Subject: motorised arm and leg trainer for care beds

Hello,

We rent rehabilitation equipment to homes and small clinics. We need a motorised cycle trainer for the legs and arms of a person lying in a care bed, 1,000 a year. Each unit changes client often, travels by van, is set up by one carer and is wiped with disinfectant.

The beds vary, so nothing may be fastened to them. The footboard comes off. Under the chassis there is 60 mm of height, and 700 mm between the castors. Mattress tops stand 450 to 650 mm above the floor, and we can count on 1 m of free floor behind the foot end. Two people must be able to carry the trainer: 40 kg at most.

Clients may be unable to hold up their legs, steady their knees or close their hands. Allow for 25 kg of legs and 8 kg of arms. The legs need 10 N m at the crank, 20 N m briefly; the arms 5 and 10 N m. Top speed is 65 rpm, either way, for half an hour. Clients should also be able to pedal by themselves, and a carer to turn the cranks by hand.

A spasm can push one foot with 300 N toward the foot end. The trainer must neither tip nor slide. Someone will also lean on a hand grip with 300 N.

The carer adjusts it without tools. Following the bed's height should take no more than 50 N. The hand position must also move at least 125 mm along the bed and 125 mm in height.

Supply is 230 V mains, with only 24 V on the trainer and 400 W at most. Client and carer each need a stop that halts everything, with no restart by itself. Cranks and housings must leave finger room to ISO 13854. Whatever holds the hands must come off for washing.

Kind regards,
Rental fleet manager

**Design reasoning**

**1. The loads that shape the stand**

- The trainer carries 250 N of legs and 80 N of arms.
- The hard cases are 300 N backwards on one foot and 300 N down on a grip. Both act high above a light frame that may not hold on to the bed.
- At a 450 mm mattress I put the leg crank's axis 814 mm above the floor. With the sole upright, a boot then comes down to about 580 mm and clears the mattress.

**2. Standing free of the bed**

- Two 60 x 30 x 2.5 mm steel rails reach 905 mm forward from the column, under the bed. They lie flat, with their tops at 42 mm; on edge they would reach 72 mm and not pass under the chassis. They are 560 mm wide overall, so they go between the castors.
- A tail runs back from the column. With the column up and a pedal at the top, the push acts at 1,164 mm: 300 N x 1.164 m = 349 N m. The empty stand weighs about 330 N without its supply, and I estimate its centre 309 mm in front of the column. The tail's foot must therefore stand 349 / 330 - 0.309 = 0.75 m behind the column. I put it at 776 mm.
- Ballast at the front feet loses. Without a tail, the stand's own weight gives about 134 N m about the rear feet. It then takes (349 - 134) / 0.94 = 229 N, or 23 kg, which makes about 56 kg in all. Water can't replace it: 23 litres find no room there under the chassis.
- Leaning on a grip puts about 500 N on one front foot. Over the 809 mm to the cross tube that is 405 N m, or about 100 MPa in the rail.
- Five levelling feet with rubber soles resist sliding.

**3. One leaning mast, one boom**

- A gantry over the bed would take floor on both sides, where the carer works. Instead, one column stands at the foot end.
- A mast leaning 30 degrees brings the leg drive 281 mm forward and ends under the boom's sleeve. A vertical mast would need a separate arm for the leg drive.
- The boom is 40 x 40 x 2 mm tube. At full reach it carries 300 N on a grip, 130 N of arms and hand drive, and 110 N at the knees: 430 x 0.86 + 110 x 0.5 = 425 N m, or about 122 MPa.
- The inner column is 50 x 50 x 2 mm. The grip load gives 300 x 1.26 = 378 N m, and the ordinary load about 340 N m more. Across an index hole the modulus is about 5,000 mm³, so the stress is 144 MPa. S235 yields at 235 MPa.

**4. Four slides that a carer can trust**

- The column rises 250 mm in 25 mm steps. An 8 mm index pin carries the load, and a star knob takes up the play midway between two holes.
- About 19 kg rides on the column. A 170 N gas spring carries all but some 15 N of that, but it can't take away the friction in the guides.
- The boom slides 150 mm along the bed and the hand post 150 mm in height. The post has a pin as well as a knob, since its load acts along the slide.
- The knee carriage moves 180 mm along the boom. Plastic liners guide the sliding tubes. Screws stop them at their ends; only the column's lower stop is the foot plate.

**5. One gearmotor, used twice**

- Legs and arms share motor, gearbox and covers, which doubles the run to 2,000 a year. The hand drive's board limits its current.
- A 100 W, 2,600 rpm motor drives a 40:1 worm gear, which gives 65 rpm.
- The worm has two starts and a lead angle of 11.3 degrees. At a friction of 0.08 its efficiency is 0.20 / 0.29 = 69%, so 0.37 N m x 40 x 0.69 = 10.2 N m.
- A single start on the same worm gives 5.7 degrees and 32 rpm: too slow, and close to locking when a client pedals.
- The motor's slotted shaft drives a cross pin and stands free in the worm, so it carries torque only. The worm has its own two bearings.
- Two 6003 bearings, 38 mm between centres, carry the crankshaft. A 300 N push 188 mm off the middle loads one with 300 x 207 / 38 = 1,634 N, about half its static rating.
- Cranks sit on square tapers, with a puller thread for service. Throws are 100 mm for legs and 80 mm for hands; the shorter ones pass the post's knobs.

**6. Holding limbs that can't hold themselves**

- Each boot supports foot and calf on a free pedal and closes with three straps.
- Knees rise and fall in turn. Two fixed slings would go slack or lift the leg, so one cord over two pulleys joins both slings. It runs 110 mm each way from the middle, until a ball meets its eyelet.
- A mitt closes over the hand and on a wrist cuff. Hook and loop tape holds it to the grip.

**7. Power, stops and leads**

- A medical desktop supply stays on the floor. It gives 16.7 A at 24 V; both drives at their peaks take 10 + 5.3 = 15.3 A.
- One stop button is on the column, the other on a handset that hooks over the boom or goes into the client's hand. Either cuts the gate drivers, relay coils, controllers and panel. Motion needs a new press of the start key.
- Each motor also brakes electrically, which gives resistance. A 25 W resistor takes the energy fed back.
- The leg drive's lead rises behind the mast. The hand drive's and the handset's run inside mast and boom, with slack at the slides.

**8. Making it at 1,000 a year**

- Frame: S235 tube, sawn, drilled, welded and powder coated. Plates and brackets are laser cut, some folded; bosses are turned.
- Gearcase and lid: die-cast A380 with draft. Bearing and seal seats are bored afterwards.
- Covers, boots, control box and handset: moulded ABS; the control box's lid is laser cut. Box and handset case share a mould and differ in drilled holes.
- Worm, crankshaft and spindles: turned C45. The worm's flanks are hardened and polished, its journals ground.
- Cranks: forged 6061-T6, milled at hub and eye. Pedals: sawn from an aluminium extrusion.
- Boot linings and grips: pressed in moulds. Straps, slings, mitts and cuffs: die cut and sewn.
- Bought: motors, worm wheels, bearings, seals, gas spring, liners, knobs, plungers, feet, supply and connectors.

**9. Assembly and service**

1. Weld and coat the frame groups, then fit rivet nuts, plugs and feet.
2. Screw the gas spring into the foot plate and bolt the column to the base. Lower in the inner column with its mast.
3. Slide the carriage on the boom, the boom into its sleeve and the post into its own. Fit stops and knobs.
4. Build each gearbox on the bench: shaft, worm and its bearings, worm seal, motor, grease, lid, shaft seals.
5. Bolt the gearboxes into their brackets; add boards, covers, cranks, boots and grips.
6. Hang the slings, connect the leads, then test speed, stall, current trips and both stops.

A drive comes out on two M6 bolts once cranks and covers are off.

**10. Check against the brief**

- Mass, 40 kg: about 35 kg estimated. The canister asked for below travels empty, but brake, lifting screw, spring, wheels and a stronger motor add to the 35 kg: to be weighed with them.
- Under the bed: met, 42 mm high and 560 mm wide.
- Mattress 450 to 650 mm: met; 250 mm of travel for 200.
- Floor behind the bed, 1 m: met, about 880 mm.
- Nothing fastened to the bed: met.
- 25 kg of legs and 8 kg of arms: met; they are part of the column's 144 MPa.
- Adjusting without tools: met, by knobs, pins and tape.
- Torque and speed: not shown. The 10.2 N m leave 2% for seals and bearings, the 65 rpm nothing, and at a friction of 0.09 only 9.8 N m remain. A stronger motor must give a margin, and 20 / (40 x 0.69) = 0.72 N m for the legs' peak. That margin, half-hour running in the vented housing, and the effort to turn the cranks by hand or foot: to be tested.
- 300 N on a foot, tipping: met by calculation at every height with a leg aboard. The empty stand tips at about 307 N, which is within the error of its estimated mass: to be tested.
- 300 N on a foot, sliding: **missed with one leg aboard**, when it slides at an estimated 250 N at a friction of 0.6. With both legs the soles hold about 300 N, with no margin: to be tested. A slippery floor lowers both. A canister over the tail's foot, filled with water on the spot, must hold the stand even with a very light leg: at least 300 / 0.6 - 330 = 170 N, or 17.3 litres, plus a margin from floor tests. A switch must keep the motors off until it is full.
- 300 N on a grip: met for the stand, with (300 + 80) x 0.39 = 148 N m, arms included, against 172 N m. Missed for the crank: it has no holding brake, and 300 x 0.08 = 24 N m turns it until the grip is lowest. A spring-applied brake on the hand motor must hold 24 / 40 = 0.6 N m at rest, with a lever to free the cranks; it costs current, and a longer motor and cover, which the leg drive can share. The worm gear must be tested at those 24 N m, as the drives peak at 20.
- Hand position: met, 150 mm along the bed and 150 mm in height.
- 50 N to follow the bed: missed, by estimate. The overhang of about 100 N m presses on guides 490 mm apart. At a friction of 0.2 that adds 2 x 100 / 0.49 x 0.2 = 82 N to the 15 N, and about 170 N when fully raised. A lifting screw with a hand crank must replace the gas spring. The post with its drive, about 5 kg, must be held by hand while it is reset. A spring of about 5 x 9.81 = 49 N must carry it instead.
- 24 V and 400 W: met; both peaks and the stop loop take (15.3 + 0.4) x 24 = 377 W. The crank brake must manage with the other 23 W, and the stronger motor with the same 15.3 A.
- Two stops, no restart: met by the circuit, to be tested. Missed for a client with both hands in mitts, who can't press the handset's button. The stop loop needs a third switch, a pad that the head can press.
- Finger room: drawn at ISO 13854's minimum, 25 mm from crank arm and eye to housing, which leaves nothing for tolerances. An error of 0.05 mm on the square taper moves a crank by 0.05 / (2 x tan 2°) = 0.7 mm. A longer crankshaft and longer collars must make up for them. The round hub comes within 8.5 mm but sweeps nothing. Crank arm and pedal turn past each other 29.5 mm apart, and the cap in the crank's hub and the toe strap's rivet about 25.5 mm apart. The spindles' 24 mm collars make that room: with 10 mm collars it would be 15.5 mm and about 12 mm.
- Washing: met for mitts and cuffs. Boot straps are riveted and can only be wiped.
- Disinfectant: open. Fabric straps and foam linings soak it up, so they must be sealed or come off. Some kinds crack ABS: please name yours, for trials on the mouldings.
- Set-up by one carer: doubtful. Without wheels, the empty stand takes 0.6 x 330 = 198 N to slide. It needs wheels that are clear of the floor in use.
- Travel by van: it doesn't fold, and is about 1.94 m long with the boom pushed in. We need your vans' loading length.

One more weak spot: with no legs aboard, a level pull of about 110 N on the raised grips lifts the rear feet, and the hand drive can peak at 10 / 0.08 = 125 N. Arms are to be trained only with the legs in the boots, which raises the limit to about 150 N. The full canister must make that rule needless: it adds 170 x 1.65 / 1.41 = 199 N to the 110 N.

Canister, crank brake, lifting screw, post spring and third stop switch are not in the model that follows. All five hold up its release: four protect client and carer, and without the lifting screw your 50 N is missed. The stronger motor, longer crankshaft and collars, wheels, and cleanable straps and linings must also be drawn before release.

design.py (build123d, millimetres) builds the pieces and their assembly, and ends with product, the parts list, where each made piece names the folder of its shop programs. Its other words: bodies: what moves as one, the first standing still; joins: how the copies of a body hold; joints: a tree, each at 0 in the pose drawn; stops: copies that meet at the end of a range; couples: gears, screws, belts and cables; cables: drawn only; order: each copy with the way it comes from, and how far; show: about six seconds of the product at work; beside: lies by the product; bends: pressed aside as the other moves; carries: the load of its use; yearly: how many are made in a year; spec: the ratings, loads, sizes and flows of such a product; drives: what moves each axis; tools: tool points with their payload. Part 1 of 4:

FILE: design.py
"""Bedside motorised arm and leg cycle trainer.

x runs toward the foot of the bed, y across it, z up; the origin is on the floor under the column.
"""
import math
from collections import namedtuple
from functools import cache

from build123d import *


def sin(degrees):
    return math.sin(math.radians(degrees))


def cos(degrees):
    return math.cos(math.radians(degrees))


def tan(degrees):
    return math.tan(math.radians(degrees))


UP = (Align.CENTER, Align.CENTER, Align.MIN)
DOWN = (Align.CENTER, Align.CENTER, Align.MAX)
FLIP = Rot(180, 0, 0)

# ---------------------------------------------------------------- tube frame
TUBE_WALL, BASE_WALL = 2, 2.5
TUBE_R = 4  # outer corner of welded tube
RAIL, CROSS_TUBE = (60, 30), (50, 30)
COLUMN, MAST, BOOM, POST, CROSS_BAR = 60, 50, 40, 30, 25  # square tubes; each sleeve is the next size up
CARRIAGE = MAST

FOOT_H = 10.5  # levelling foot, floor to the top of its base
FOOT_D, FOOT_SOLE = 40, 3  # its rubber sole takes the pedals' thrust
RIVET_NUT_HEAD = 1.5
BASE_Z = FOOT_H + RIVET_NUT_HEAD + RAIL[1] / 2  # middle of the base tubes
RAIL_Y = 250
RAIL_TIP, RAIL_LENGTH = -905, 1010
FOOT_INSET = 35
CROSS_X = 36
CROSS_LENGTH = 2 * RAIL_Y - RAIL[0]
TAIL_LENGTH = 750  # props the stand against the legs' thrust at every height of the column
PLATE, PLATE_T = (120, 136), 8
PLATE_BOLT_Y = 52
PLATE_BOLT_HOLE, DRAIN, DRAIN_AT = 11, 10, 18
BUSH_HOLE, BUSH_LENGTH, BUSH_THREAD = 16, 32, 10
PLATE_Z = BASE_Z + RAIL[1] / 2

COLUMN_Z = PLATE_Z + PLATE_T
COLUMN_LENGTH = 485
PLUNGER_Z = 488
COLUMN_TRAVEL, INDEX_PITCH, INDEX_HOLE = 250, 25, 9
CLAMP_Z = PLUNGER_Z - 2.5 * INDEX_PITCH  # at every height the knob bears midway between two index holes
GLIDE_T = 5
INNER_Z = COLUMN_Z + GLIDE_T
INNER_LENGTH = 601
GAS_TUBE, GAS_ROD, GAS_STUD = (22, 450), (10, 440), (8, 12)  # a gas spring in the column carries the mast and all that is on it
GAS_SEAT_W, GAS_SEAT_T, GAS_SEAT_DEEP = 30, 5, 25  # it pushes on a bridge that is welded in under the column's plug
GAS_SEAT_Z = INNER_Z + INNER_LENGTH - GAS_SEAT_DEEP

MAST_LEAN = 30
MAST_Z = 602  # where its axis meets the front of the inner column
BOOM_DIP = 5
SLEEVE_X, SLEEVE_Z, SLEEVE_LENGTH = -331, 1156, 150
MAST_LENGTH = ((SLEEVE_Z - MAST_Z) * cos(BOOM_DIP) - (SLEEVE_X + MAST / 2) * sin(BOOM_DIP) - MAST / 2) / cos(MAST_LEAN - BOOM_DIP)
MAST_GROMMETS = (130, 570)  # the leads of hand drive and handset go in and come out

POST_AT, BOOM_END = -665, 157  # along the boom, from the middle of its sleeve
BOOM_TIP = POST_AT + BOOM / 2
BOOM_RANGE = (-50, 100)
BOOM_GROMMETS = (-215, -596)
CARRIAGE_AT, CARRIAGE_LENGTH = -415, 110
CARRIAGE_RANGE = (-100, 80)
CARRIAGE_KNOB_AT, CROSS_BAR_AT, CROSS_BAR_LENGTH = 18, -25, 348

POST_SLEEVE_LENGTH = 100
POST_ENDS = (-162, 178)  # from the middle of its sleeve
POST_RANGE = (-100, 50)
ARM_AT = -143
STRUT_LEAN = 25  # to the post
STRUT_ENDS = (-15, 100)  # along the hand drive's base

LINER_FLANGE, LINER_DEEP, LINER_PLAY = 4, 30, 0.6
LINER_LUG_AT, LINER_LUG_HOLE, LINER_LUG_HIGH = 16, 10, 0.8
TONGUE_SLIT, TONGUE_RELIEF = 1, 1.5  # each lug stands on a tongue that has room to give, even with the inner tube in place
PLUG_HEAD, PLUG_TIGHT = 5, 0.06  # the plugs' ribs, 1 larger as sold, are drawn bent back to the bore
STOP_THREAD, STOP_HEAD, STOP_LENGTH = 5, 8.5, 12  # ISO 4762 M5 screws end the slides
STOP_NUT_HOLE, STOP_NUT_SUNK, STOP_NUT_LENGTH = 7, 8, 12.5  # M5 rivet nuts lie flush, so that liner and carriage pass them
PAD_W, PAD_T, PAD_MARGIN = 30, 8, 12  # the column's pad takes its stop screw and the control box
GROMMET_HOLE, VENT_HOLE, RIVET_NUT_HOLE = 16, 4, 11

Boss = namedtuple("Boss", "d high spigot thread pitch")
KNOB_BOSS = Boss(18, 12, 13, 8, 1.25)
PIN_BOSS = Boss(26, 23, 21, 16, 1.5)  # takes an M16 x 1.5 index plunger
BOSS_PLAY, BOSS_CHAMFER = 0.2, 0.3
KNOB_STUD = 20
PLUNGER_THREAD, PLUNGER_PIN, PLUNGER_TRAVEL = 26, 8, 8

# ---------------------------------------------------------------- knee slings
BOOT_Y = 188  # middle of boots and slings
CORD_D = 5
PULLEY_D, PULLEY_ROOT, PULLEY_W, PULLEY_BORE, PULLEY_GROOVE = 38, 27, 11.8, 8.1, 6
PULLEY_HUB = (14, 4)
CORD_R = (PULLEY_ROOT + CORD_D) / 2
TAB_W, TAB_T, TAB_R, TAB_FLANGE, TAB_THREAD = 50, 3, 3, 19, 6
TAB_INSIDE = PULLEY_D + 2  # the cord runs 1.5 under the flange, and can't pass between that and the rim
SHOULDER = 16  # ISO 7379 8 x 16
GROOVE_AT = TAB_T + SHOULDER - 0.1 - PULLEY_W / 2  # from the back of the tab
PULLEY_UP = CARRIAGE / 2 + CROSS_BAR + TAB_T + TAB_INSIDE / 2  # above the boom's axis
EYELET_HOLE, EYELET_BORE, EYELET_HEAD = 9, 6, (12, 1.5)  # leads the cord square into the groove, however the knee swings
BALL_D, BALL_EYE, BALL_EYE_AT = 14, (10, 5.2, 3), 11  # each end of the cord has a ball that stops at the eyelet, with an eye for the sling's ring
CORD_TRAVEL = 110  # each way from the middle, as the knees rise and fall by 130 to 215
CORD_OUT = 50
CORD_RANGE = (-CORD_TRAVEL - CORD_OUT, CORD_TRAVEL - CORD_OUT)  # of the near end
BALL_DROP = CORD_TRAVEL + 0.43 * BALL_D
RING_BAR, RING_HIGH, RING_WIRE, RING_BEND = 21, 22, 4, 4.3
SLING_W, SLING_R, SLING_DROP, SLING_LAP = 20, 62, 185, 120
SLING_SWING = (30, 0)

# ---------------------------------------------------------------- drive: X along its base, Y up from it, Z along the crank
DRIVE_BASE = 91  # crank axis above the tube that carries it
LEG_AT = 312  # up the mast
HAND_AT = (-142, -50)  # from the middle of the post's sleeve

COVER_HEAD_R, COVER_TAIL_R, COVER_NOSE_R = 90, 165, 150
COVER_BLEND = 78  # where the head's arc runs into the tail's
COVER_HALF, COVER_SHOULDER, COVER_DRAFT, COVER_WALL = 56, 40, 3, 2.5
COVER_GAP = 3.5  # to the tube; the play of the bracket's bolts moves the covers' tail by 2.5 at most
COVER_BASE, COVER_EDGE = DRIVE_BASE - COVER_GAP, 5
COVER_DISC_R, COVER_DISC_HIGH, COVER_HUB_HOLE = 46, 2.5, 19
COVER_LIP = 2
HUB_SCREW_R, HUB_SCREW_ANGLES, HUB_SCREW_THREAD = 26, (90, 210, 330), 4
RIM_SCREWS = ((-70, 0), (20, 69), (113, 6))
WELL_D, RIM_BOSS_DEEP, RIM_PILOT = 8.4, 12, 2.7
VENTS, VENT_SIZE, VENT_PITCH, VENT_AT = 5, (3.5, 30), 8, (76, -46)
WINDOW, WINDOW_DRAFT = (83, 26.5), 3  # the bracket passes the base here
SOCKET_AT, SOCKET_HOLE = (70, 38.5), 20.5  # GX20 socket in the base
DRAFT, PIN_DRAFT = 1, 0.6  # of flat moulded walls, and of core pins
CORNER_R, ROOT_R = 1.25, 0.6  # inside corners of moulded walls, and roots of bosses; outside corners are one wall rounder

BRACKET_T, BRACKET_R, BRACKET_LENGTH, BRACKET_PLAY = 3, 3, 80, 0.4  # the bolts draw its ears in by the play
LUG_X, LUG_Y, LUG_HALF, LUG_D, LUG_HOLE, LUG_WEB = 30, -70, 22, 13, 6.4, 7
BRACKET_INSIDE = 2 * LUG_HALF + BRACKET_PLAY
EAR_R, EAR_HOLE = BRACKET_LENGTH / 2 - LUG_X, 6.6

MODULE, WHEEL_TEETH, WORM_STARTS, WORM_PITCH_D = 1, 80, 2, 10  # 40 : 1 at a lead angle of 11.3 degrees, so that the pedals can turn the motor
PRESSURE_ANGLE = 20
WORM_LEAD = WORM_STARTS * math.pi * MODULE
WHEEL_PITCH_D = WHEEL_TEETH * MODULE
WORM_Y = -(WHEEL_PITCH_D + WORM_PITCH_D) / 2
WORM_D, WORM_ROOT, WORM_GAP = WORM_PITCH_D + 2 * MODULE, WORM_PITCH_D - 2.5 * MODULE, 0.7
WORM_HALF, WORM_RUN_OUT, WORM_COLLAR, WORM_TIP, WORM_END = 11, 5, 14, -52.5, 36.5
WORM_JOURNAL, HUB_JOURNAL, HUB_BEARING_AT = 8.009, 12.01, 31  # m5, for the 628 that locates the worm and the 6801 that floats on the motor's side
WORM_BORE, WORM_BORE_DEEP = 8.3, 14.5  # the motor's shaft stands free in it, and so bears none of the worm's side load
DRIVE_PIN_AT, DRIVE_PIN = 25.5, 2.5  # the shaft's slot drives this cross pin, in the grease behind the seal
WHEEL_D, WHEEL_W, WHEEL_GAP = WHEEL_PITCH_D + 3 * MODULE, 8, 1.8
WHEEL_HUB_D, WHEEL_HUB, WHEEL_BORE = 34, (-6, 10), 20
KEY, KEY_LENGTH, KEY_IN_SHAFT, KEY_IN_HUB = 6, 14, 3.5, 2.8  # DIN 6885 A
KEY_AT = sum(WHEEL_HUB) / 2

Bearing = namedtuple("Bearing", "bore outside wide ring")
# The bearings are the sealed kind, 2RS; their balls, cages and seals are left out
B6003, B6001, B6801, B628 = Bearing(17, 35, 10, 22.8), Bearing(12, 28, 8, 17.1), Bearing(12, 21, 5, 14.9), Bearing(8, 24, 8, 14)
Circlip = namedtuple("Circlip", "groove slot thick lug band gap")  # DIN 471
CLIP_8, CLIP_12, CLIP_20 = Circlip(7.6, 0.9, 0.8, 3.2, 1.5, 1.8), Circlip(11.5, 1.1, 1, 3.3, 1.8, 3.3), Circlip(19, 1.3, 1.2, 4, 2.6, 3.6)
BEARING_TIGHT, LEAD_IN = 0.02, 0.5  # N7 seats
SEAL_D, WORM_SEAL_D, SEAL_W = 30, 24, 7  # three lip seals and a gasket keep in 40 g of worm-gear grease, filled for life
SEAL_SUNK, SEAL_LEAD, SEAL_LEAD_ANGLE, SEAL_STOP_D = 0.5, 1, 20, 26  # seats to DIN 3760, each with a lead-in and a shoulder
SEAL_DEEP = SEAL_W + SEAL_SUNK

CASE_R, CASE_HALF, CASE_FLOOR, CASE_DRAFT = 48, 16, 3, 1.5
POCKET_R, POCKET_DRAFT = 43.5, 2
TUNNEL_X, TUNNEL_Y, TUNNEL_TOP, TUNNEL_WALL = (-31, 36), -57.5, -20, 4.5
SADDLE_X, SADDLE_R = 31, 13.5  # the boss of the 6801, at the trough's end
SADDLE_CORE_AT, SADDLE_CORE_DEEP = (35, -56.5), 7  # a core pin thins the corner beside it
BEARING_AT, HUB_R, HUB_END = 14, 21, 33
HUB_BOSS_D, HUB_THREAD_DEEP, RIB, BOSS_CORE, GATE_PAD = 9, 10, 3, 5, 16
SPIGOT_D, SPIGOT_DEEP, SPIGOT_PLAY, SPIGOT_CHAMFER = 88, 3.5, 0.06, 0.3
LID_SCREWS, LID_BOSS_D, LID_THREAD, LID_THREAD_DEEP = ((-40, 30), (40, 30), (-12, -63), (12, -63)), 11, 4, 10
GASKET_T, LID_T, LID_END = 0.5, 3, 39.3
LID_Z = CASE_HALF + GASKET_T
PAD_X, PAD_R, PAD_EAR_R = (40, 47), 16, 6  # the motor's seat
END_X, END_R, END_EAR_R = -43, 15, 4.5  # the worm bearing's boss
END_SCREW_Y, END_THREAD, END_THREAD_DEEP = 15, 3, 8.2
RETAINER_T, RETAINER_HOLE = 2, 18
RESISTOR, RESISTOR_AT, RESISTOR_FOOT, RESISTOR_TAGS = (27, 14, 14.5), (-12, -42), 2, 49  # 25 W in an aluminium housing, on the lid
RESISTOR_HOLES, RESISTOR_THREAD, RESISTOR_THREAD_DEEP, RESISTOR_BOSS = ((-9.15, -9.9), (9.15, 9.9)), 3, 7.6, (7.5, 6.5)
MOTOR_D, MOTOR_LENGTH, MOTOR_PILOT, MOTOR_SHAFT, MOTOR_SHAFT_OUT, MOTOR_SLOT = 63, 84, 25, 8, 24, (2.6, 5)
PILOT_DEEP = 2.5
WORM_SEAL_AT = PAD_X[1] - PILOT_DEEP - SEAL_SUNK  # its air side; it sits under the motor's pilot, and runs on the motor's shaft
TIE_BOLT_R, TIE_BOLT, TIE_BOLT_SUNK = 25, 5, 6

JOURNAL, JOURNAL_END, SHAFT_D, COLLAR_D = 17.01, 34, 16.8, 22.6  # k6 for the 6003s
WHEEL_SEAT = WHEEL_BORE - 0.02
END_PLAY = 0.4  # between a shaft's shoulders or circlip and its two bearings
WHEEL_SEAT_END = BEARING_AT - END_PLAY
SQUARE, SQUARE_TAPER, SQUARE_TIGHT = 12.7, 2, 0.05  # a cycle crank's square taper, ISO 6695, across the flats at the shaft's end
SHAFT_END, FLATS_AT, FLATS_RUN_OUT = 85, 64, 5  # the flats run on past the crank's hub, so that the bolt can draw it further up the taper
CRANK_BOLT, CRANK_THREAD_DEEP = 8, 19.5

BOARD_T = 1.6
BOARD_AT, BOARD_SIZE, BOARD_CORNER = (38, -14, 41.6), (64, 92), 20
BOARD_HOLES, BOARD_HOLE, BOARD_BOSS_D, BOARD_PILOT = ((4.5, 41.5), (59.5, 41.5), (59.5, -21), (4.5, -41.5)), 3.2, 6, 2.3
POWER_PLUG, MOTOR_PLUG, THERMISTOR_PLUG, SENSOR_PLUG, BRAKE_PLUG = (34, -40), (46, -10), (56.5, -10), (17, -41), (7.5, 8)  # middles of the sockets' pins; no two sockets are alike
PEG_HOLE, PEG_AT = 1.45, (-3.48, 3.4)  # the motor's socket, JST B2P-VH-FB-B, is set one way only by its peg
SENSOR_SIZE, SENSOR_OFFSET, SENSOR_SPACER = (39, 28), 5, 10
STANDOFF_AF, STANDOFF_THREAD, STANDOFF_PITCH = 5.5, 6, 0.5  # two clamp the retainer and carry the sensor board
HALL_AT, HALL_PLUG = (0, -5), (0, 12.5)  # the switch faces the rim of the worm's magnet

# ---------------------------------------------------------------- cranks, pedals, boots, grips
THROWS = (100, 80)  # legs, hands
CRANK_ANGLES = (261, 288)  # of the near arm, from the drive's X, in whole teeth of the wheel
CRANK_AT, CRANK_T, CRANK_PAD, CRANK_DRAFT = 90, 11, 18, 4  # a finger has the 25 of ISO 13854 between crank and cover
CRANK_HUB_D, CRANK_HUB_END, CRANK_END_D, CRANK_ARM_W, CRANK_MOUTH = 33, -23, 26, 22, 15.5
PULLER_THREAD, PULLER_PITCH, PULLER_DEEP, CRANK_BOLT_SUNK = 22, 1, 10, 12  # M22 x 1 takes a cycle crank puller, and the dust cap
CRANK_FACE = CRANK_AT + CRANK_PAD / 2
SPINDLE_THREAD, SPINDLE_PITCH = 14.29, 1.27  # the 9/16-20 pedal thread; right-handed and locked on both sides, as the drives turn both ways
SPINDLE_THREAD_LENGTH, SPINDLE_RELIEF = 17.5, (12.6, 2.5)
SPINDLE_HEX, SPINDLE_COLLAR, SPINDLE_STEP = 19, 24, (16, 2)  # the collar leaves a finger its 25 between crank and pedal, and between hub and toe strap's rivet
SPINDLE_D, SPINDLE_RUN, SPINDLE_TIP = 11.99, 92, 3
RUN_AT = CRANK_FACE + SPINDLE_COLLAR + SPINDLE_STEP[1]
PEDAL_D, PEDAL_BORE, PEDAL_FACE, PEDAL_PLATE = 36, 24, 20, (70, 7)
PEDAL_SCREWS, PEDAL_THREAD = (27, 20), 5  # along and across the sole

BOOT_ANGLE = 98  # between sole and calf
BOOT_TILT = (0, 27)  # near, far
HEEL_R, HEEL_AT = 50, -45
BOOT_HALF, BOOT_FLARE, BOOT_CORNER, BOOT_WALL = 54, 6, 20, 3.5
SOLE_LENGTH, CALF_LENGTH = 230, 262  # from the heel's centre
SIDE_HIGH, CALF_HIGH, CALF_RISE = 38, 58, (85, 175)
TOE_R, CALF_END_R = 30, 28
LINING_T, LINING_PROUD, LINING_HOLE = 6, 8, 11  # the holes pass the sole screws
SOLE_PLATE, SOLE_PLATE_T, SOLE_PLATE_AT = (64, 190), 2, 6  # backs the sole, from the heel's end
CALF_STRIP, CALF_STRIP_AT = (64, 6, 150), 90  # rubber, under the calf
STRAP_T, STRAP_HEM, STRAP_BEND = 2, 8, 12
TAPE_T, TAPE_OPEN = 2, 1.2  # hook and loop tape closes straps, slings and cuffs: a closed pair, and one half by itself
STRAP_BARE, SLING_TAPE, CUFF_TAPE = 40, 100, 30  # a strap has tape all along, but for its riveted end
STRAP_RIVET, RIVET_UNDER_RIM = 4, 11
Strap = namedtuple("Strap", "wide long way along rim crown radius")  # each half's blank; its place on sole (1) or calf (-1); the shell's rim there; the limb's top and roundness
TOE_STRAP = Strap(25, 125, 1, 148, SIDE_HIGH, 58, 100)  # closes at 130 to 190 from rivet to rivet
ANKLE_STRAP, LEG_STRAP = Strap(38, 160, -1, 48, SIDE_HIGH, 90, 38), Strap(38, 160, -1, 205, CALF_HIGH, 110, 46)  # these at 165 to 260
STRAPS = {"Toe": TOE_STRAP, "Ankle": ANKLE_STRAP, "Leg": LEG_STRAP}

GRIP_D, GRIP_FLANGE_D, GRIP_FLANGE_T, GRIP_LENGTH = 32, 44, 5, 102
CORE_D, CORE_BORE, CORE_LENGTH, GLUE_GAP = 22, 14, 89.6, 0.05
GRIP_TILT = (14, -15)  # near, far
MITT_T, MITT_W, MITT_R, MITT_TAIL, MITT_FLAT = 3, 84, 42, 88, 4
WRAP_W, WRAP_LAP = 80, 90  # a band on the mitt's end goes once round the grip, and laps itself by so many degrees
CUFF_W, CUFF_R, CUFF_FLAT = 32, 21, 30

# ---------------------------------------------------------------- control box on the far side of the column, and handset on the boom: one moulding
BOX, BOX_WALL, BOX_R = (60, 150, 40), 2.5, 6
BOX_AT = (-12, 425)
BOX_FIXINGS = (-50, 30)
BOX_BOSSES, BOX_BOSS_D, BOX_PILOT_DEEP = (21, 55), 6.5, 12
STOP_AT, STOP_HOLE = 52, 16.2
HANDSET_AT = (37, -115)  # from the middle of the post's sleeve; it hangs beside the hand drive and lifts off into the patient's hand
HANGER_W, HANGER_T, HANGER_R, HANGER_PLAY, HANGER_LIP, HANGER_AT = 30, 2, 2, 1, 25, -4
PANEL, PANEL_AT, PANEL_GAP = (38, 76), -12, 6  # the board under the handset's lid
PANEL_HOLES = [(x, y) for x in (-15, 15) for y in (-34, 34)]
DISPLAY_AT, DISPLAY_WINDOW, PANEL_PLUG = 16, (26, 20), (0, 31.5)
BUTTONS, BUTTON_HOLE, SWITCH_HIGH = [(x, y) for x in (-12, 12) for y in (-5, -23)], 12, 8.5
FOIL, FOIL_R, FOIL_T = (50, 72), 1, 0.28  # a clear polyester overlay seals keys and display
FOIL_SUNK, FOIL_PLAY = 0.3, 0.6
FOIL_KEY, FOIL_KEY_HIGH, FOIL_KEY_SLOPE = 15, 0.5, 30  # a pillow is embossed over each switch, 0.2 clear of its stem
GLAND_X, GLAND_Z, GLAND_HOLE = 12, 20, 12.2
INLET_AT = (-22, 21)
STRIP_AT, STRIP_PITCH, STRIP_BODY, STRIP_BOSS = 2, 10, (9, 19, 7.4), (6, 5)
POLE_Z = 3.9
SUPPLY, SUPPLY_AT = (95, 220, 46), (-95, 440)
LEAD_D, HANDSET_LEAD, POWER_CORE, INLET_CORE, SIGNAL_CORE, SENSOR_LEAD = 6, 4, 2.4, 1.8, 1.4, 3
COIL_AT, COIL_R, COIL_PITCH, COIL_TURNS = (88, 46, -50), 14, 5, 14  # the handset's lead pulls out to 1 m
COUPLER, COUPLER_AT = (14, 44), (-47, 48, 720)  # on the leg drive's lead, behind the mast
FUSE, FUSE_AT = (5, 12), (-15, 26, 11.4)
GX_CUPS, GX_LENGTH, GLAND_LENGTH = 13.5, 45, 22

# ---------------------------------------------------------------- holes in the tubes
Bore = namedtuple("Bore", "side at d sunk", defaults=(0,))
SIDES = {"+X": (1, 0, 0), "-X": (-1, 0, 0), "+Y": (0, 1, 0), "-Y": (0, -1, 0)}
Tube = namedtuple("Tube", "wide high length bores start end wall", defaults=((), 0, 0, TUBE_WALL))


def lug_holes(*places):
    return tuple(Bore(side, at, LINER_LUG_HOLE) for side in ("+X", "-X") for at in places)


def stop_holes(side, *places):
    return tuple(Bore(side, at, STOP_NUT_HOLE, STOP_NUT_SUNK) for at in places)


def stops_for(middle, half, travel):
    """Where two screw heads on a sliding tube meet a sleeve at the ends of the tube's travel."""
    return middle - half - travel[1] - STOP_HEAD / 2, middle + half - travel[0] + STOP_HEAD / 2


BOOM_STOPS = (*stops_for(0, SLEEVE_LENGTH / 2 + LINER_FLANGE, BOOM_RANGE), *stops_for(CARRIAGE_AT, CARRIAGE_LENGTH / 2 + LINER_FLANGE, (-CARRIAGE_RANGE[1], -CARRIAGE_RANGE[0])))
POST_STOPS = stops_for(0, POST_SLEEVE_LENGTH / 2 + LINER_FLANGE, POST_RANGE)
COLUMN_STOP = INNER_Z + COLUMN_TRAVEL + STOP_THREAD / 2
PAD_HOLES = (COLUMN_STOP - BOX_AT[1], *BOX_FIXINGS)  # up from the middle of the control box
ARM_LENGTH = -HAND_AT[0] - POST / 2 - (DRIVE_BASE + POST + (ARM_AT - HAND_AT[1]) * sin(STRUT_LEAN)) / cos(STRUT_LEAN)

RAIL_TUBE = Tube(*RAIL, RAIL_LENGTH, (Bore("-Y", FOOT_INSET, RIVET_NUT_HOLE), Bore("-Y", RAIL_LENGTH - FOOT_INSET, RIVET_NUT_HOLE)), wall=BASE_WALL)
CROSS_TUBE_TUBE = Tube(*CROSS_TUBE, CROSS_LENGTH, (
    *(Bore(side, CROSS_LENGTH / 2 + y, BUSH_HOLE) for side in ("+Y", "-Y") for y in (-PLATE_BOLT_Y, PLATE_BOLT_Y)), Bore("-Y", CROSS_LENGTH / 2, VENT_HOLE)), wall=BASE_WALL)
TAIL_TUBE = Tube(*RAIL, TAIL_LENGTH, (Bore("-Y", TAIL_LENGTH - FOOT_INSET, RIVET_NUT_HOLE),), wall=BASE_WALL)
COLUMN_TUBE = Tube(COLUMN, COLUMN, COLUMN_LENGTH, (  # its X is across the bed, its -Y faces the foot end
    *lug_holes(COLUMN_LENGTH - LINER_LUG_AT), Bore("-Y", PLUNGER_Z - COLUMN_Z, PIN_BOSS.spigot), Bore("-Y", CLAMP_Z - COLUMN_Z, KNOB_BOSS.spigot),
    Bore("+X", COLUMN_STOP - COLUMN_Z, STOP_THREAD + 1)))
INNER_TUBE = Tube(MAST, MAST, INNER_LENGTH, (
    *lug_holes(LINER_LUG_AT), *(Bore("-Y", PLUNGER_Z - INNER_Z - lift, INDEX_HOLE) for lift in range(0, COLUMN_TRAVEL + 1, INDEX_PITCH))))
MAST_TUBE = Tube(MAST, MAST, MAST_LENGTH, tuple(Bore("+Y", at, GROMMET_HOLE) for at in MAST_GROMMETS), 90 - MAST_LEAN, BOOM_DIP - MAST_LEAN)
SLEEVE_TUBE = Tube(MAST, MAST, SLEEVE_LENGTH, (*lug_holes(LINER_LUG_AT, SLEEVE_LENGTH - LINER_LUG_AT), Bore("+Y", SLEEVE_LENGTH / 2, KNOB_BOSS.spigot)))
BOOM_TUBE = Tube(BOOM, BOOM, BOOM_END - BOOM_TIP, (*stop_holes("+X", *(at - BOOM_TIP for at in BOOM_STOPS)), *(Bore("+X", at - BOOM_TIP, GROMMET_HOLE) for at in BOOM_GROMMETS)))
CARRIAGE_TUBE = Tube(CARRIAGE, CARRIAGE, CARRIAGE_LENGTH, (*lug_holes(LINER_LUG_AT, CARRIAGE_LENGTH - LINER_LUG_AT), Bore("+Y", CARRIAGE_LENGTH / 2 + CARRIAGE_KNOB_AT, KNOB_BOSS.spigot)))
CROSS_BAR_TUBE = Tube(CROSS_BAR, CROSS_BAR, CROSS_BAR_LENGTH)
POST_SLEEVE_TUBE = Tube(BOOM, BOOM, POST_SLEEVE_LENGTH, (  # on its far side a knob takes up the post's play, and holds it while the pin is out
    *lug_holes(LINER_LUG_AT, POST_SLEEVE_LENGTH - LINER_LUG_AT), Bore("-X", POST_SLEEVE_LENGTH / 2, PIN_BOSS.spigot), Bore("+X", POST_SLEEVE_LENGTH / 2, KNOB_BOSS.spigot)))
POST_TUBE = Tube(POST, POST, POST_ENDS[1] - POST_ENDS[0], (
    *(Bore("-X", -lift - POST_ENDS[0], INDEX_HOLE) for lift in range(POST_RANGE[0], POST_RANGE[1] + 1, INDEX_PITCH)), *stop_holes("+X", *(at - POST_ENDS[0] for at in POST_STOPS))))
ARM_TUBE = Tube(POST, POST, ARM_LENGTH, (Bore("+Y", ARM_LENGTH / 2, VENT_HOLE),), 0, -STRUT_LEAN)
STRUT_TUBE = Tube(POST, POST, STRUT_ENDS[1] - STRUT_ENDS[0])


def seat(origin, z_dir, x_dir):
    return Plane(origin, x_dir=x_dir, z_dir=z_dir).location


def mouth(tube, hole):
    """The middle of a hole on the tube's outer face; z points out of the tube."""
    out = Vector(SIDES[hole.side])
    return seat((out.X * tube.wide / 2, out.Y * tube.high / 2, hole.at), out, (0, 0, 1))


def turned(*points):
    """A solid of revolution about Z through (radius, z) points."""
    with BuildPart() as solid:
        with BuildSketch(Plane.XZ):
            with BuildLine():
                Polyline(*points, close=True)
            make_face()
        revolve(axis=Axis.Z)
    return solid.part


def pin(d, low, high, draft=0):
    """A round from z = low, where it is d across, to z = high; with draft it narrows on the way."""
    return turned((0, low), (d / 2, low), (d / 2 - abs(high - low) * tan(draft), high), (0, high))


def bore(d, deep):
    """A seat that runs down from z = 0, with its lead-in."""
    return turned((0, 0), (d / 2 + LEAD_IN, 0), (d / 2, -LEAD_IN), (d / 2, -deep), (0, -deep))


# ================================================================ frame pieces
def sawn_tube(tube):
    """A tube along z with its mitres, and holes through one wall."""
    with BuildPart() as piece:
        with BuildSketch(Plane.XY.offset(-tube.wide)):
            RectangleRounded(tube.wide, tube.high, TUBE_R)
            RectangleRounded(tube.wide - 2 * tube.wall, tube.high - 2 * tube.wall, TUBE_R - tube.wall, mode=Mode.SUBTRACT)
        extrude(amount=tube.length + 2 * tube.wide)
        split(bisect_by=Plane((0, 0, 0), z_dir=(-sin(tube.start), 0, cos(tube.start))), keep=Keep.TOP)
        split(bisect_by=Plane((0, 0, tube.length), z_dir=(-sin(tube.end), 0, cos(tube.end))), keep=Keep.BOTTOM)
        for hole in tube.bores:
            with Locations(mouth(tube, hole)):
                if hole.sunk:
                    CounterSinkHole(hole.d / 2, hole.sunk / 2, 2 * tube.wall, 90)
                else:
                    Cylinder(hole.d / 2, 2 * tube.wall, align=DOWN, mode=Mode.SUBTRACT)
    return piece.part


def make_rail():
    return sawn_tube(RAIL_TUBE)


def make_cross_tube():
    return sawn_tube(CROSS_TUBE_TUBE)


def make_tail():
    return sawn_tube(TAIL_TUBE)


def make_column():
    return sawn_tube(COLUMN_TUBE)


def make_inner_column():
    return sawn_tube(INNER_TUBE)


def make_mast():
    return sawn_tube(MAST_TUBE)


def make_boom_sleeve():
    return sawn_tube(SLEEVE_TUBE)


def make_boom():
    return sawn_tube(BOOM_TUBE)


def make_carriage():
    return sawn_tube(CARRIAGE_TUBE)


def make_cross_bar():
    return sawn_tube(CROSS_BAR_TUBE)


def make_post_sleeve():
    return sawn_tube(POST_SLEEVE_TUBE)


def make_post():
    return sawn_tube(POST_TUBE)


def make_post_arm():
    return sawn_tube(ARM_TUBE)


def make_strut():
    return sawn_tube(STRUT_TUBE)


def make_foot_plate():
    with BuildPart() as plate:
        with BuildSketch():
            RectangleRounded(*PLATE, 8)
            with GridLocations(2 * CROSS_X, 2 * PLATE_BOLT_Y, 2, 2):
                Circle(PLATE_BOLT_HOLE / 2, mode=Mode.SUBTRACT)
            with Locations((DRAIN_AT, 0)):
                Circle(DRAIN / 2, mode=Mode.SUBTRACT)
        extrude(amount=PLATE_T)
        Hole(GAS_STUD[0] / 2)
    return plate.part


def make_spring_seat():
    with BuildPart() as plate:
        with BuildSketch():
            RectangleRounded(MAST - 2 * TUBE_WALL, GAS_SEAT_W, TUBE_R)
            Circle(GAS_STUD[0] / 2 + 0.5, mode=Mode.SUBTRACT)
        extrude(amount=GAS_SEAT_T)
    return plate.part


def make_column_pad():
    with BuildPart() as pad:
        with BuildSketch():
            with Locations((0, PAD_HOLES[0] - PAD_MARGIN)):
                RectangleRounded(PAD_W, PAD_HOLES[-1] - PAD_HOLES[0] + 2 * PAD_MARGIN, 6, align=(Align.CENTER, Align.MIN))
            with Locations(*[(0, at) for at in PAD_HOLES]):
                Circle(STOP_THREAD / 2, mode=Mode.SUBTRACT)
        extrude(amount=PAD_T)
    return pad.part


def make_base_bush():
    with BuildPart() as bush:
        Cylinder((BUSH_HOLE - BOSS_PLAY) / 2, BUSH_LENGTH, align=DOWN)
        chamfer(bush.edges().filter_by(GeomType.CIRCLE).sort_by(Axis.Z)[-1], LEAD_IN)
        Hole(BUSH_THREAD / 2)
    return bush.part


def welded_boss(boss):
    """A tapped boss whose spigot locates it in a tube's wall."""
    with BuildPart() as piece:
        Cylinder(boss.d / 2, boss.high, align=UP)
        Cylinder((boss.spigot - BOSS_PLAY) / 2, TUBE_WALL, align=DOWN)
        chamfer(piece.edges().filter_by(GeomType.CIRCLE).sort_by(Axis.Z)[0], BOSS_CHAMFER)
        Hole(boss.thread / 2)
    return piece.part


def make_knob_boss():
    return welded_boss(KNOB_BOSS)


def make_pin_boss():
    return welded_boss(PIN_BOSS)


EYELET_SEATS = [seat((side * CORD_R, -TAB_INSIDE / 2 - TAB_T, GROOVE_AT), (0, -1, 0), (1, 0, 0)) for side in (-1, 1)]


def make_pulley_tab():
    """A channel round the pulley. Its upper flange keeps the cord in the groove; the lower one is welded on the cross bar, and holed for an eyelet on either side."""
    with BuildPart() as tab:
        with BuildSketch(Plane.YZ):
            RectangleRounded(TAB_INSIDE + 2 * TAB_T, 2 * TAB_INSIDE, TAB_R + TAB_T, align=(Align.CENTER, Align.MIN))
            with Locations((0, TAB_T)):
                RectangleRounded(TAB_INSIDE, 2 * TAB_INSIDE, TAB_R, align=(Align.CENTER, Align.MIN), mode=Mode.SUBTRACT)
        extrude(amount=TAB_W / 2, both=True)
        split(bisect_by=Plane.XY.offset(TAB_T + TAB_FLANGE), keep=Keep.BOTTOM)
        Cylinder(TAB_THREAD / 2 + 0.1, TAB_T, align=UP, mode=Mode.SUBTRACT)
        with Locations(*EYELET_SEATS):
            Cylinder(EYELET_HOLE / 2, TAB_T, align=DOWN, mode=Mode.SUBTRACT)
    return tab.part


def make_pulley():
    with BuildPart() as pulley:
        with BuildSketch(Plane.XZ):
            Rectangle(PULLEY_D / 2, PULLEY_W, align=(Align.MIN, Align.CENTER))
            Rectangle(PULLEY_HUB[0] / 2, PULLEY_W / 2 + PULLEY_HUB[1], align=(Align.MIN, Align.MAX))
            with Locations((PULLEY_ROOT / 2, 0)):
                SlotOverall(PULLEY_D, PULLEY_GROOVE, align=(Align.MIN, Align.CENTER), mode=Mode.SUBTRACT)
        revolve(axis=Axis.Z)
        Hole(PULLEY_BORE / 2)
    return pulley.part


def make_drive_bracket():
    """A U that is welded to the tube; its four ears take the gearcase's lugs."""
    outside = BRACKET_INSIDE / 2 + BRACKET_T
    with BuildPart() as bracket:
        with BuildSketch(Plane.YZ):
            with Locations((-DRIVE_BASE, 0)):
                RectangleRounded(DRIVE_BASE, 2 * outside, BRACKET_R + BRACKET_T, align=(Align.MIN, Align.CENTER))
            with Locations((BRACKET_T - DRIVE_BASE, 0)):
                RectangleRounded(DRIVE_BASE, BRACKET_INSIDE, BRACKET_R, align=(Align.MIN, Align.CENTER), mode=Mode.SUBTRACT)
        extrude(amount=BRACKET_LENGTH / 2, both=True)
        with BuildSketch():
            with Locations((0, LUG_Y)):
                Rectangle(BRACKET_LENGTH, DRIVE_BASE + LUG_Y, align=(Align.CENTER, Align.MAX))
            with Locations((-LUG_X, LUG_Y), (LUG_X, LUG_Y)):
                Circle(EAR_R)
                Circle(EAR_HOLE / 2, mode=Mode.SUBTRACT)
        extrude(amount=outside, both=True, mode=Mode.INTERSECT)
    return bracket.part


# ================================================================ gearbox
WORM_AXIS = seat((0, WORM_Y, 0), (1, 0, 0), (0, 0, 1))  # its z is the drive's X, its x the drive's Z
HUB_CORE_END = HUB_END - HUB_THREAD_DEEP - 3  # the bosses are cored from inside up to here
HUB_SCREWS = [(HUB_SCREW_R * cos(a), HUB_SCREW_R * sin(a)) for a in HUB_SCREW_ANGLES]
RESISTOR_SCREWS = [(RESISTOR_AT[0] + x, RESISTOR_AT[1] + y) for x, y in RESISTOR_HOLES]


def lozenge(middle_r, ear_r, ear_at, rotation=0):
    with BuildSketch() as shape:
        Circle(middle_r)
        with PolarLocations(ear_at, 2, rotation):
            Circle(ear_r)
    with BuildSketch() as flanks:
        lean = (middle_r - ear_r) / ear_at
        side = math.sqrt(1 - lean**2)
        half = [(-ear_at - ear_r * lean, ear_r * side), (-middle_r * lean, middle_r * side), (middle_r * lean, middle_r * side), (ear_at + ear_r * lean, ear_r * side)]
        Polygon(*[(x, -y) for x, y in half], *half[::-1], align=None, rotation=rotation)
        add(shape.sketch)
    return flanks.sketch


def tunnel(grow=0, end=None):
    """The worm's trough in plan, grown by a wall."""
    x0, x1, y0 = TUNNEL_X[0] - grow, end or TUNNEL_X[1] + grow, TUNNEL_Y - grow
    with BuildSketch() as plan:
        with Locations((x0, y0)):
            RectangleRounded(x1 - x0, TUNNEL_TOP - y0, 4, align=(Align.MIN, Align.MIN))
    return plan.sketch


def bearing_hub(root):
    """The hub round a crankshaft bearing and its seal, with three bosses for the cover."""
    with BuildPart() as hub:
        add(pin(2 * HUB_R, root, HUB_END, POCKET_DRAFT))
        for angle in HUB_SCREW_ANGLES:
            with BuildSketch(Plane.XY.offset(root)):
                with PolarLocations(HUB_SCREW_R, 1, angle):
                    Circle(HUB_BOSS_D / 2)
                    Rectangle(HUB_SCREW_R - HUB_R + 2, RIB, align=(Align.MAX, Align.CENTER))
            extrude(amount=HUB_END - root, taper=CASE_DRAFT)
    return hub.part


def saddle():
    """Round above the worm's axis, and running down to the floor with draft."""
    with BuildPart() as boss:
        with BuildSketch(Plane.YZ.offset(SADDLE_X - 1)):
            with Locations((WORM_Y, 0)):
                Circle(SADDLE_R)
                Trapezoid(2 * (SADDLE_R + CASE_HALF * tan(POCKET_DRAFT)), CASE_HALF, 90 - POCKET_DRAFT, align=(Align.CENTER, Align.MAX))
        extrude(amount=PAD_X[0] - SADDLE_X)
        split(bisect_by=Plane((SADDLE_X, 0, SADDLE_R), z_dir=(cos(POCKET_DRAFT), 0, -sin(POCKET_DRAFT))), keep=Keep.TOP)
    return boss.part


@cache
def gear_pocket():
    with BuildPart() as pocket:
        add(pin(2 * POCKET_R, CASE_HALF, CASE_FLOOR - CASE_HALF, POCKET_DRAFT))
        extrude(Pos(0, 0, CASE_HALF) * tunnel(), amount=CASE_FLOOR - 2 * CASE_HALF, taper=POCKET_DRAFT)
        add(saddle(), mode=Mode.SUBTRACT)
        with Locations(*HUB_SCREWS):
            add(pin(BOSS_CORE, CASE_FLOOR - CASE_HALF, -HUB_CORE_END, 3))
    return pocket.part


def gearcase_shape(stock=0):
    """The casting's outside and pocket, parted on the worm's axis; stock stands on its two end faces."""
    with BuildPart() as case:
        with BuildSketch():
            Circle(CASE_R)
            Rectangle(GATE_PAD, CASE_R, align=(Align.CENTER, Align.MIN))
        extrude(amount=CASE_HALF, both=True, taper=CASE_DRAFT)
        extrude(tunnel(TUNNEL_WALL, PAD_X[0] + 1), amount=CASE_HALF, both=True, taper=CASE_DRAFT)
        for x, y in LID_SCREWS:
            with BuildSketch():
                with Locations((x, y)):
                    Circle(LID_BOSS_D / 2 + 0.4)
            extrude(amount=CASE_HALF, both=True, taper=CASE_DRAFT)
        for x in (-LUG_X, LUG_X):
            with BuildSketch():
                with Locations((x, LUG_Y)):
                    Circle(LUG_D / 2)
            extrude(amount=LUG_HALF, both=True, taper=CASE_DRAFT)
            with BuildSketch():
                with Locations((0.9 * x, LUG_Y)):
                    Rectangle(LUG_WEB, TUNNEL_Y - LUG_Y - 2, align=(Align.CENTER, Align.MIN))  # web to the trough
            extrude(amount=CASE_HALF - 2, both=True, taper=CASE_DRAFT)
        add(mirror(bearing_hub(CASE_HALF), Plane.XY, mode=Mode.PRIVATE))
        extrude(WORM_AXIS * Pos(0, 0, END_X - stock) * lozenge(END_R, END_EAR_R, END_SCREW_Y, 90), amount=TUNNEL_X[0] - END_X + stock - 1, dir=(1, 0, 0))
        with BuildPart():
            extrude(WORM_AXIS * Pos(0, 0, PAD_X[0] - 1) * lozenge(PAD_R + 0.5, PAD_EAR_R, TIE_BOLT_R), amount=PAD_X[1] - PAD_X[0] + 1 + stock, dir=(1, 0, 0))
            for up in (1, -1):
                split(bisect_by=Plane((PAD_X[0] - 0.7, 0, 0), z_dir=(cos(CASE_DRAFT), 0, -up * sin(CASE_DRAFT))), keep=Keep.TOP)
        add(gear_pocket(), mode=Mode.SUBTRACT)
        with Locations(*LID_SCREWS):
            add(pin(BOSS_CORE + 1.5, -CASE_HALF, CASE_HALF - LID_THREAD_DEEP, POCKET_DRAFT), mode=Mode.SUBTRACT)
        with Locations(SADDLE_CORE_AT):
            add(pin(BOSS_CORE, -CASE_HALF, SADDLE_CORE_DEEP - CASE_HALF, POCKET_DRAFT), mode=Mode.SUBTRACT)
    return case.part


def seal_seat(d):
    """Runs down from z = 0, the side from which the seal is pressed in."""
    return turned((0, 0), (d / 2 + SEAL_LEAD * tan(SEAL_LEAD_ANGLE), 0), (d / 2, -SEAL_LEAD), (d / 2, -SEAL_DEEP), (0, -SEAL_DEEP))


def bearing_bore(start):
    """The seat of a 6003 from inside the case, and that of its seal from outside; both stop on the web between them."""
    shoulder = BEARING_AT + B6003.wide
    with BuildPart() as seats:
        add(Pos(0, 0, start) * FLIP * bore(B6003.outside - BEARING_TIGHT, shoulder - start))
        add(pin(SEAL_STOP_D, shoulder, HUB_END - SEAL_DEEP))
        add(Pos(0, 0, HUB_END) * seal_seat(SEAL_D))
    return seats.part


def make_gearcase():
    with BuildPart() as case:
        add(gearcase_shape())
        add(Rot(180, 0, 0) * bearing_bore(CASE_HALF - CASE_FLOOR), mode=Mode.SUBTRACT)
        add(pin(SPIGOT_D, CASE_HALF - SPIGOT_DEEP, CASE_HALF), mode=Mode.SUBTRACT)
        with Locations(*[(x, y, CASE_HALF) for x, y in LID_SCREWS]):
            Hole(LID_THREAD / 2, LID_THREAD_DEEP)
        with Locations(*[(x, y, -HUB_END) for x, y in HUB_SCREWS]):
            Cylinder(HUB_SCREW_THREAD / 2, HUB_THREAD_DEEP, align=UP, mode=Mode.SUBTRACT)
        with Locations((-LUG_X, LUG_Y), (LUG_X, LUG_Y)):
            Cylinder(LUG_HOLE / 2, 2 * LUG_HALF, mode=Mode.SUBTRACT)
        add(WORM_AXIS * Pos(0, 0, PAD_X[1]) * bore(MOTOR_PILOT, PILOT_DEEP), mode=Mode.SUBTRACT)
        add(WORM_AXIS * Pos(0, 0, PAD_X[1] - PILOT_DEEP) * seal_seat(WORM_SEAL_D), mode=Mode.SUBTRACT)
        add(WORM_AXIS * Pos(0, 0, WORM_SEAL_AT - SEAL_W) * bore(B6801.outside, WORM_SEAL_AT - SEAL_W - END_X), mode=Mode.SUBTRACT)  # through both ends, in one line
        add(WORM_AXIS * Pos(0, 0, END_X) * FLIP * bore(B628.outside, B628.wide), mode=Mode.SUBTRACT)
        for way in (1, -1):
            add(WORM_AXIS * Pos(way * TIE_BOLT_R, 0) * pin(TIE_BOLT, PAD_X[0] - 1, PAD_X[1]), mode=Mode.SUBTRACT)
            add(WORM_AXIS * Pos(0, way * END_SCREW_Y) * pin(END_THREAD, END_X, END_X + END_THREAD_DEEP), mode=Mode.SUBTRACT)
    return case.part


def lid_outline():
    inset = CASE_HALF * tan(CASE_DRAFT)
    with BuildSketch() as outline:
        Circle(CASE_R - inset)
        Rectangle(GATE_PAD, CASE_R - inset, align=(Align.CENTER, Align.MIN))
        add(tunnel(TUNNEL_WALL - inset, LID_END))
        with Locations(*LID_SCREWS):
            Circle(LID_BOSS_D / 2)
    return outline.sketch

def gear_lid_shape(stock=0):
    """The lid as cast, parted on its underside; stock stands round its spigot."""
    low = LID_Z - SPIGOT_DEEP
    with BuildPart() as lid:
        extrude(Pos(0, 0, LID_Z) * lid_outline(), amount=LID_T, taper=CASE_DRAFT)
        add(bearing_hub(LID_Z + LID_T))
        outer = (SPIGOT_D - SPIGOT_PLAY) / 2
        rim = [(outer + stock - 0.15, low), (outer + stock, LID_Z)] if stock else [(outer - SPIGOT_CHAMFER, low), (outer, low + SPIGOT_CHAMFER), (outer, LID_Z)]
        add(turned((outer - 3.3, LID_Z), (outer - 3, low), *rim))
        add(pin(2 * HUB_R, LID_Z, low, 4))
        with Locations(*RESISTOR_SCREWS):
            add(pin(RESISTOR_BOSS[0], LID_Z, LID_Z - RESISTOR_BOSS[1], 4))
        with Locations(*HUB_SCREWS):
            add(pin(BOSS_CORE, LID_Z, HUB_CORE_END, 3), mode=Mode.SUBTRACT)
    return lid.part


def make_gear_lid():
    with BuildPart() as lid:
        add(gear_lid_shape())
        add(bearing_bore(LID_Z - SPIGOT_DEEP), mode=Mode.SUBTRACT)
        with Locations(*[(x, y, LID_Z + LID_T) for x, y in LID_SCREWS]):
            Hole(LID_THREAD / 2 + 0.25, LID_T)
        with Locations(*[(x, y, HUB_END) for x, y in HUB_SCREWS]):
            Hole(HUB_SCREW_THREAD / 2, HUB_THREAD_DEEP)
        with Locations(*[(x, y, LID_Z + LID_T) for x, y in RESISTOR_SCREWS]):
            Hole(RESISTOR_THREAD / 2, RESISTOR_THREAD_DEEP)
    return lid.part


def make_gasket():
    with BuildPart() as gasket:
        with BuildSketch():
            add(lid_outline())
            Circle(SPIGOT_D / 2 + 0.2, mode=Mode.SUBTRACT)
            add(tunnel(), mode=Mode.SUBTRACT)
            with Locations(*LID_SCREWS):
                Circle(LID_THREAD / 2 + 0.25, mode=Mode.SUBTRACT)
        extrude(amount=GASKET_T)
    return gasket.part


def make_bearing_retainer():
    with BuildPart() as retainer:
        with BuildSketch():
            add(lozenge(END_R, END_EAR_R, END_SCREW_Y, 90))
            Circle(RETAINER_HOLE / 2, mode=Mode.SUBTRACT)
            with Locations((0, END_SCREW_Y), (0, -END_SCREW_Y)):
                Circle(END_THREAD / 2 + 0.2, mode=Mode.SUBTRACT)
        extrude(amount=RETAINER_T)
    return retainer.part


WORM_SHOULDER = END_X + B628.wide
WORM_RELIEF = WORM_ROOT - 0.1
WORM_CHAMFER = (WORM_D - WORM_RELIEF) / 2


def make_worm():
    """Two starts, right-handed, between a journal for the 628 and a hub that carries the 6801 and takes the motor's shaft."""
    journal, hub, collar, top, root, relief = WORM_JOURNAL / 2, HUB_JOURNAL / 2, WORM_COLLAR / 2, WORM_D / 2, WORM_ROOT / 2, WORM_RELIEF / 2
    free = WORM_HALF + WORM_RUN_OUT
    with BuildPart() as worm:
        add(turned((0, WORM_TIP), (journal - LEAD_IN, WORM_TIP), (journal, WORM_TIP + LEAD_IN), (journal, WORM_SHOULDER), (top, WORM_SHOULDER), (top, -free - WORM_CHAMFER),
                   (relief, -free), (relief, -WORM_HALF), (top, WORM_CHAMFER - WORM_HALF), (top, WORM_HALF - WORM_CHAMFER), (relief, WORM_HALF), (relief, free),
                   (collar, free + collar - relief), (collar, HUB_BEARING_AT), (hub, HUB_BEARING_AT), (hub, WORM_END - LEAD_IN), (hub - LEAD_IN, WORM_END), (0, WORM_END)))
        flank = (top + 0.3 - root) * tan(PRESSURE_ANGLE)
        with BuildSketch(Plane.XZ) as section:
            Polygon((root, -WORM_GAP / 2), (top + 0.3, -WORM_GAP / 2 - flank), (top + 0.3, WORM_GAP / 2 + flank), (root, WORM_GAP / 2), align=None)
        turn = sweep(section.sketch, Edge.make_helix(WORM_LEAD, WORM_LEAD, WORM_PITCH_D / 2), is_frenet=True, mode=Mode.PRIVATE)
        for k in range(-5, 4):
            add(Pos(0, 0, k * WORM_LEAD / WORM_STARTS) * turn, mode=Mode.SUBTRACT)
        add(turned((CLIP_8.groove / 2, END_X), (top, END_X), (top, END_X - CLIP_8.slot), (CLIP_8.groove / 2, END_X - CLIP_8.slot)), mode=Mode.SUBTRACT)
        add(Pos(0, 0, WORM_END) * bore(WORM_BORE, WORM_BORE_DEEP), mode=Mode.SUBTRACT)
        with Locations(seat((0, 0, DRIVE_PIN_AT), (1, 0, 0), (0, 1, 0))):
            Cylinder((DRIVE_PIN - BEARING_TIGHT) / 2, 2 * WORM_D, mode=Mode.SUBTRACT)
    return worm.part


def square_at(z):
    """Across the crankshaft's flats, at so far from its middle."""
    return SQUARE + 2 * (SHAFT_END - z) * tan(SQUARE_TAPER)


def make_crankshaft():
    journal, shaft, wheel, groove = JOURNAL / 2, SHAFT_D / 2, WHEEL_SEAT / 2, CLIP_20.groove / 2
    end = [(journal, BEARING_AT), (journal, JOURNAL_END), (shaft, JOURNAL_END + 1), (shaft, SHAFT_END - 0.5), (shaft - 0.5, SHAFT_END), (0, SHAFT_END)]
    low, high = WHEEL_HUB
    with BuildPart() as piece:
        add(turned(*[(r, -z) for r, z in end[::-1]], (COLLAR_D / 2, -BEARING_AT), (COLLAR_D / 2, low), (wheel, low), (wheel, high),
                   (groove, high), (groove, high + CLIP_20.slot), (wheel, high + CLIP_20.slot),
                   (wheel, WHEEL_SEAT_END - 0.3), (wheel - 0.3, WHEEL_SEAT_END), (journal, WHEEL_SEAT_END), *end[1:]))
        for plane in (Plane.XZ, Plane.YZ):
            with BuildSketch(plane) as flats:
                SlotCenterPoint(*[(square_at(z) / 2 + FLATS_RUN_OUT / cos(SQUARE_TAPER), z) for z in (SHAFT_END, FLATS_AT)], 2 * FLATS_RUN_OUT)
                mirror(about=Plane.YZ)
                mirror(about=Plane.XZ)
            extrude(flats.sketch, amount=SHAFT_D, both=True, mode=Mode.SUBTRACT)
        with Locations(Pos(0, 0, SHAFT_END), FLIP * Pos(0, 0, SHAFT_END)):
            Cylinder(CRANK_BOLT / 2, CRANK_THREAD_DEEP, align=DOWN, mode=Mode.SUBTRACT)
        with BuildSketch(Plane((WHEEL_BORE / 2 - KEY_IN_SHAFT, 0, KEY_AT), x_dir=(0, 0, 1), z_dir=(1, 0, 0))):
            SlotOverall(KEY_LENGTH, KEY)
        extrude(amount=KEY, mode=Mode.SUBTRACT)
    return piece.part


def make_driver_board():
    length, wide = BOARD_SIZE
    with BuildPart() as board:
        with BuildSketch():
            Polygon((0, -wide / 2), (length - BOARD_CORNER, -wide / 2), (length, BOARD_CORNER - wide / 2), (length, wide / 2), (0, wide / 2), align=None)
            with Locations(*BOARD_HOLES):
                Circle(BOARD_HOLE / 2, mode=Mode.SUBTRACT)
            with Locations(Vector(MOTOR_PLUG) + Vector(PEG_AT)):
                Circle(PEG_HOLE / 2, mode=Mode.SUBTRACT)
        extrude(amount=BOARD_T)
    return board.part


def make_hand_driver_board():
    """The same bare board; its current trip and fuse are those of the hand drive."""
    return make_driver_board()


def make_sensor_board():
    with BuildPart() as board:
        with BuildSketch():
            with Locations((0, SENSOR_OFFSET)):
                Rectangle(*SENSOR_SIZE)
            with Locations((END_SCREW_Y, 0), (-END_SCREW_Y, 0)):
                Circle(BOARD_HOLE / 2, mode=Mode.SUBTRACT)
        extrude(amount=BOARD_T)
    return board.part


# ================================================================ drive covers
BOARD_SEAT = Pos(BOARD_AT) * Rot(180, 0, 0)  # its parts face the motor
BOARD_SCREWS = [(BOARD_AT[0] + x, BOARD_AT[1] - y) for x, y in BOARD_HOLES]
SOCKET_SEAT = Pos(SOCKET_AT[0], -COVER_BASE, 0) * Rot(-DRAFT, 0, 0) * seat((0, COVER_WALL, SOCKET_AT[1]), (0, -1, 0), (1, 0, 0))  # inner face of the base
RIM_FLOOR = COVER_WALL + 0.5


COVER_ARCS = (  # centre, radius, first and last angle of tail, head and nose
    (Vector(cos(COVER_BLEND), sin(COVER_BLEND)) * (COVER_HEAD_R - COVER_TAIL_R), COVER_TAIL_R, -12, COVER_BLEND),
    (Vector(), COVER_HEAD_R, COVER_BLEND, 180),
    (Vector(COVER_NOSE_R - COVER_HEAD_R, 0), COVER_NOSE_R, 180, 240))


def cover_outline(inset):
    """The three arcs, closed by a straight line below the base."""
    with BuildSketch() as outline:
        with BuildLine():
            arcs = [CenterArc(centre, radius - inset, first, last - first) for centre, radius, first, last in COVER_ARCS]
            Line(arcs[-1] @ 1, arcs[0] @ 0)
        make_face()
    return outline.sketch


@cache
def cover_body(inset):
    """One half of the snail-shaped housing as a solid, set in from its skin by inset."""
    high, band = COVER_HALF - inset, COVER_SHOULDER + 5
    with BuildPart() as body:
        extrude(cover_outline(band), amount=high, dir=(0, 0, 1))
        for centre, radius, first, last in COVER_ARCS:
            with BuildSketch(Plane(centre, x_dir=(cos(first), sin(first), 0), z_dir=(sin(first), -cos(first), 0))) as flank:
                Polygon((radius - band, 0), (radius - inset, 0), (radius - inset - high * tan(COVER_DRAFT), high), (radius - band, high), align=None)
                fillet(flank.vertices().group_by(Axis.Y)[-1].sort_by(Axis.X)[-1], COVER_SHOULDER - inset)
            revolve(axis=Axis(centre, (0, 0, 1)), revolution_arc=last - first)
        split(bisect_by=Plane((0, inset - COVER_BASE, 0), z_dir=(0, cos(DRAFT), -sin(DRAFT))), keep=Keep.TOP)
        fillet(body.faces().sort_by(Axis.Y)[0].edges().filter_by(lambda e: e.center().Z > 1), COVER_EDGE - inset)
        add(pin(2 * (COVER_DISC_R - inset / 2), high, high + COVER_DISC_HIGH, 50))
        fillet(body.edges(Select.LAST).filter_by(GeomType.CIRCLE).sort_by(Axis.Z)[0], CORNER_R + inset)
        fillet(body.edges().sort_by(Axis.Z)[-1], CORNER_R + COVER_WALL - inset)
    return body.part


def well(x, y, floor, grow=0):
    """A screw's well from its floor out through the skin; grown, the boss round it."""
    return Pos(x, y) * pin(WELL_D + 2 * grow, floor, COVER_HALF + 5, -DRAFT)


@cache
def cover_features(far):
    """What is cut into a cover from outside. The far one has the pilots."""
    outside = [well(x, y, HUB_END + COVER_WALL) + Pos(x, y) * pin(HUB_SCREW_THREAD + 0.5, HUB_END, HUB_END + COVER_WALL) for x, y in HUB_SCREWS]
    floor, hole = (RIM_BOSS_DEEP, RIM_PILOT) if far else (RIM_FLOOR, 3.9)
    outside += [well(x, y, floor) + Pos(x, y) * pin(hole, 0, floor, -PIN_DRAFT) for x, y in RIM_SCREWS]
    outside += [pin(COVER_HUB_HOLE, COVER_HALF - 1, COVER_HALF + 5, -DRAFT)]
    with BuildPart() as vents:
        with BuildSketch(Plane.XY.offset(COVER_HALF - COVER_WALL)):
            with Locations(VENT_AT):
                with GridLocations(VENT_PITCH, 0, VENTS, 1):
                    SlotOverall(VENT_SIZE[1], VENT_SIZE[0], rotation=90)
        extrude(amount=2 * COVER_WALL)
    return [*outside, *vents.solids()]
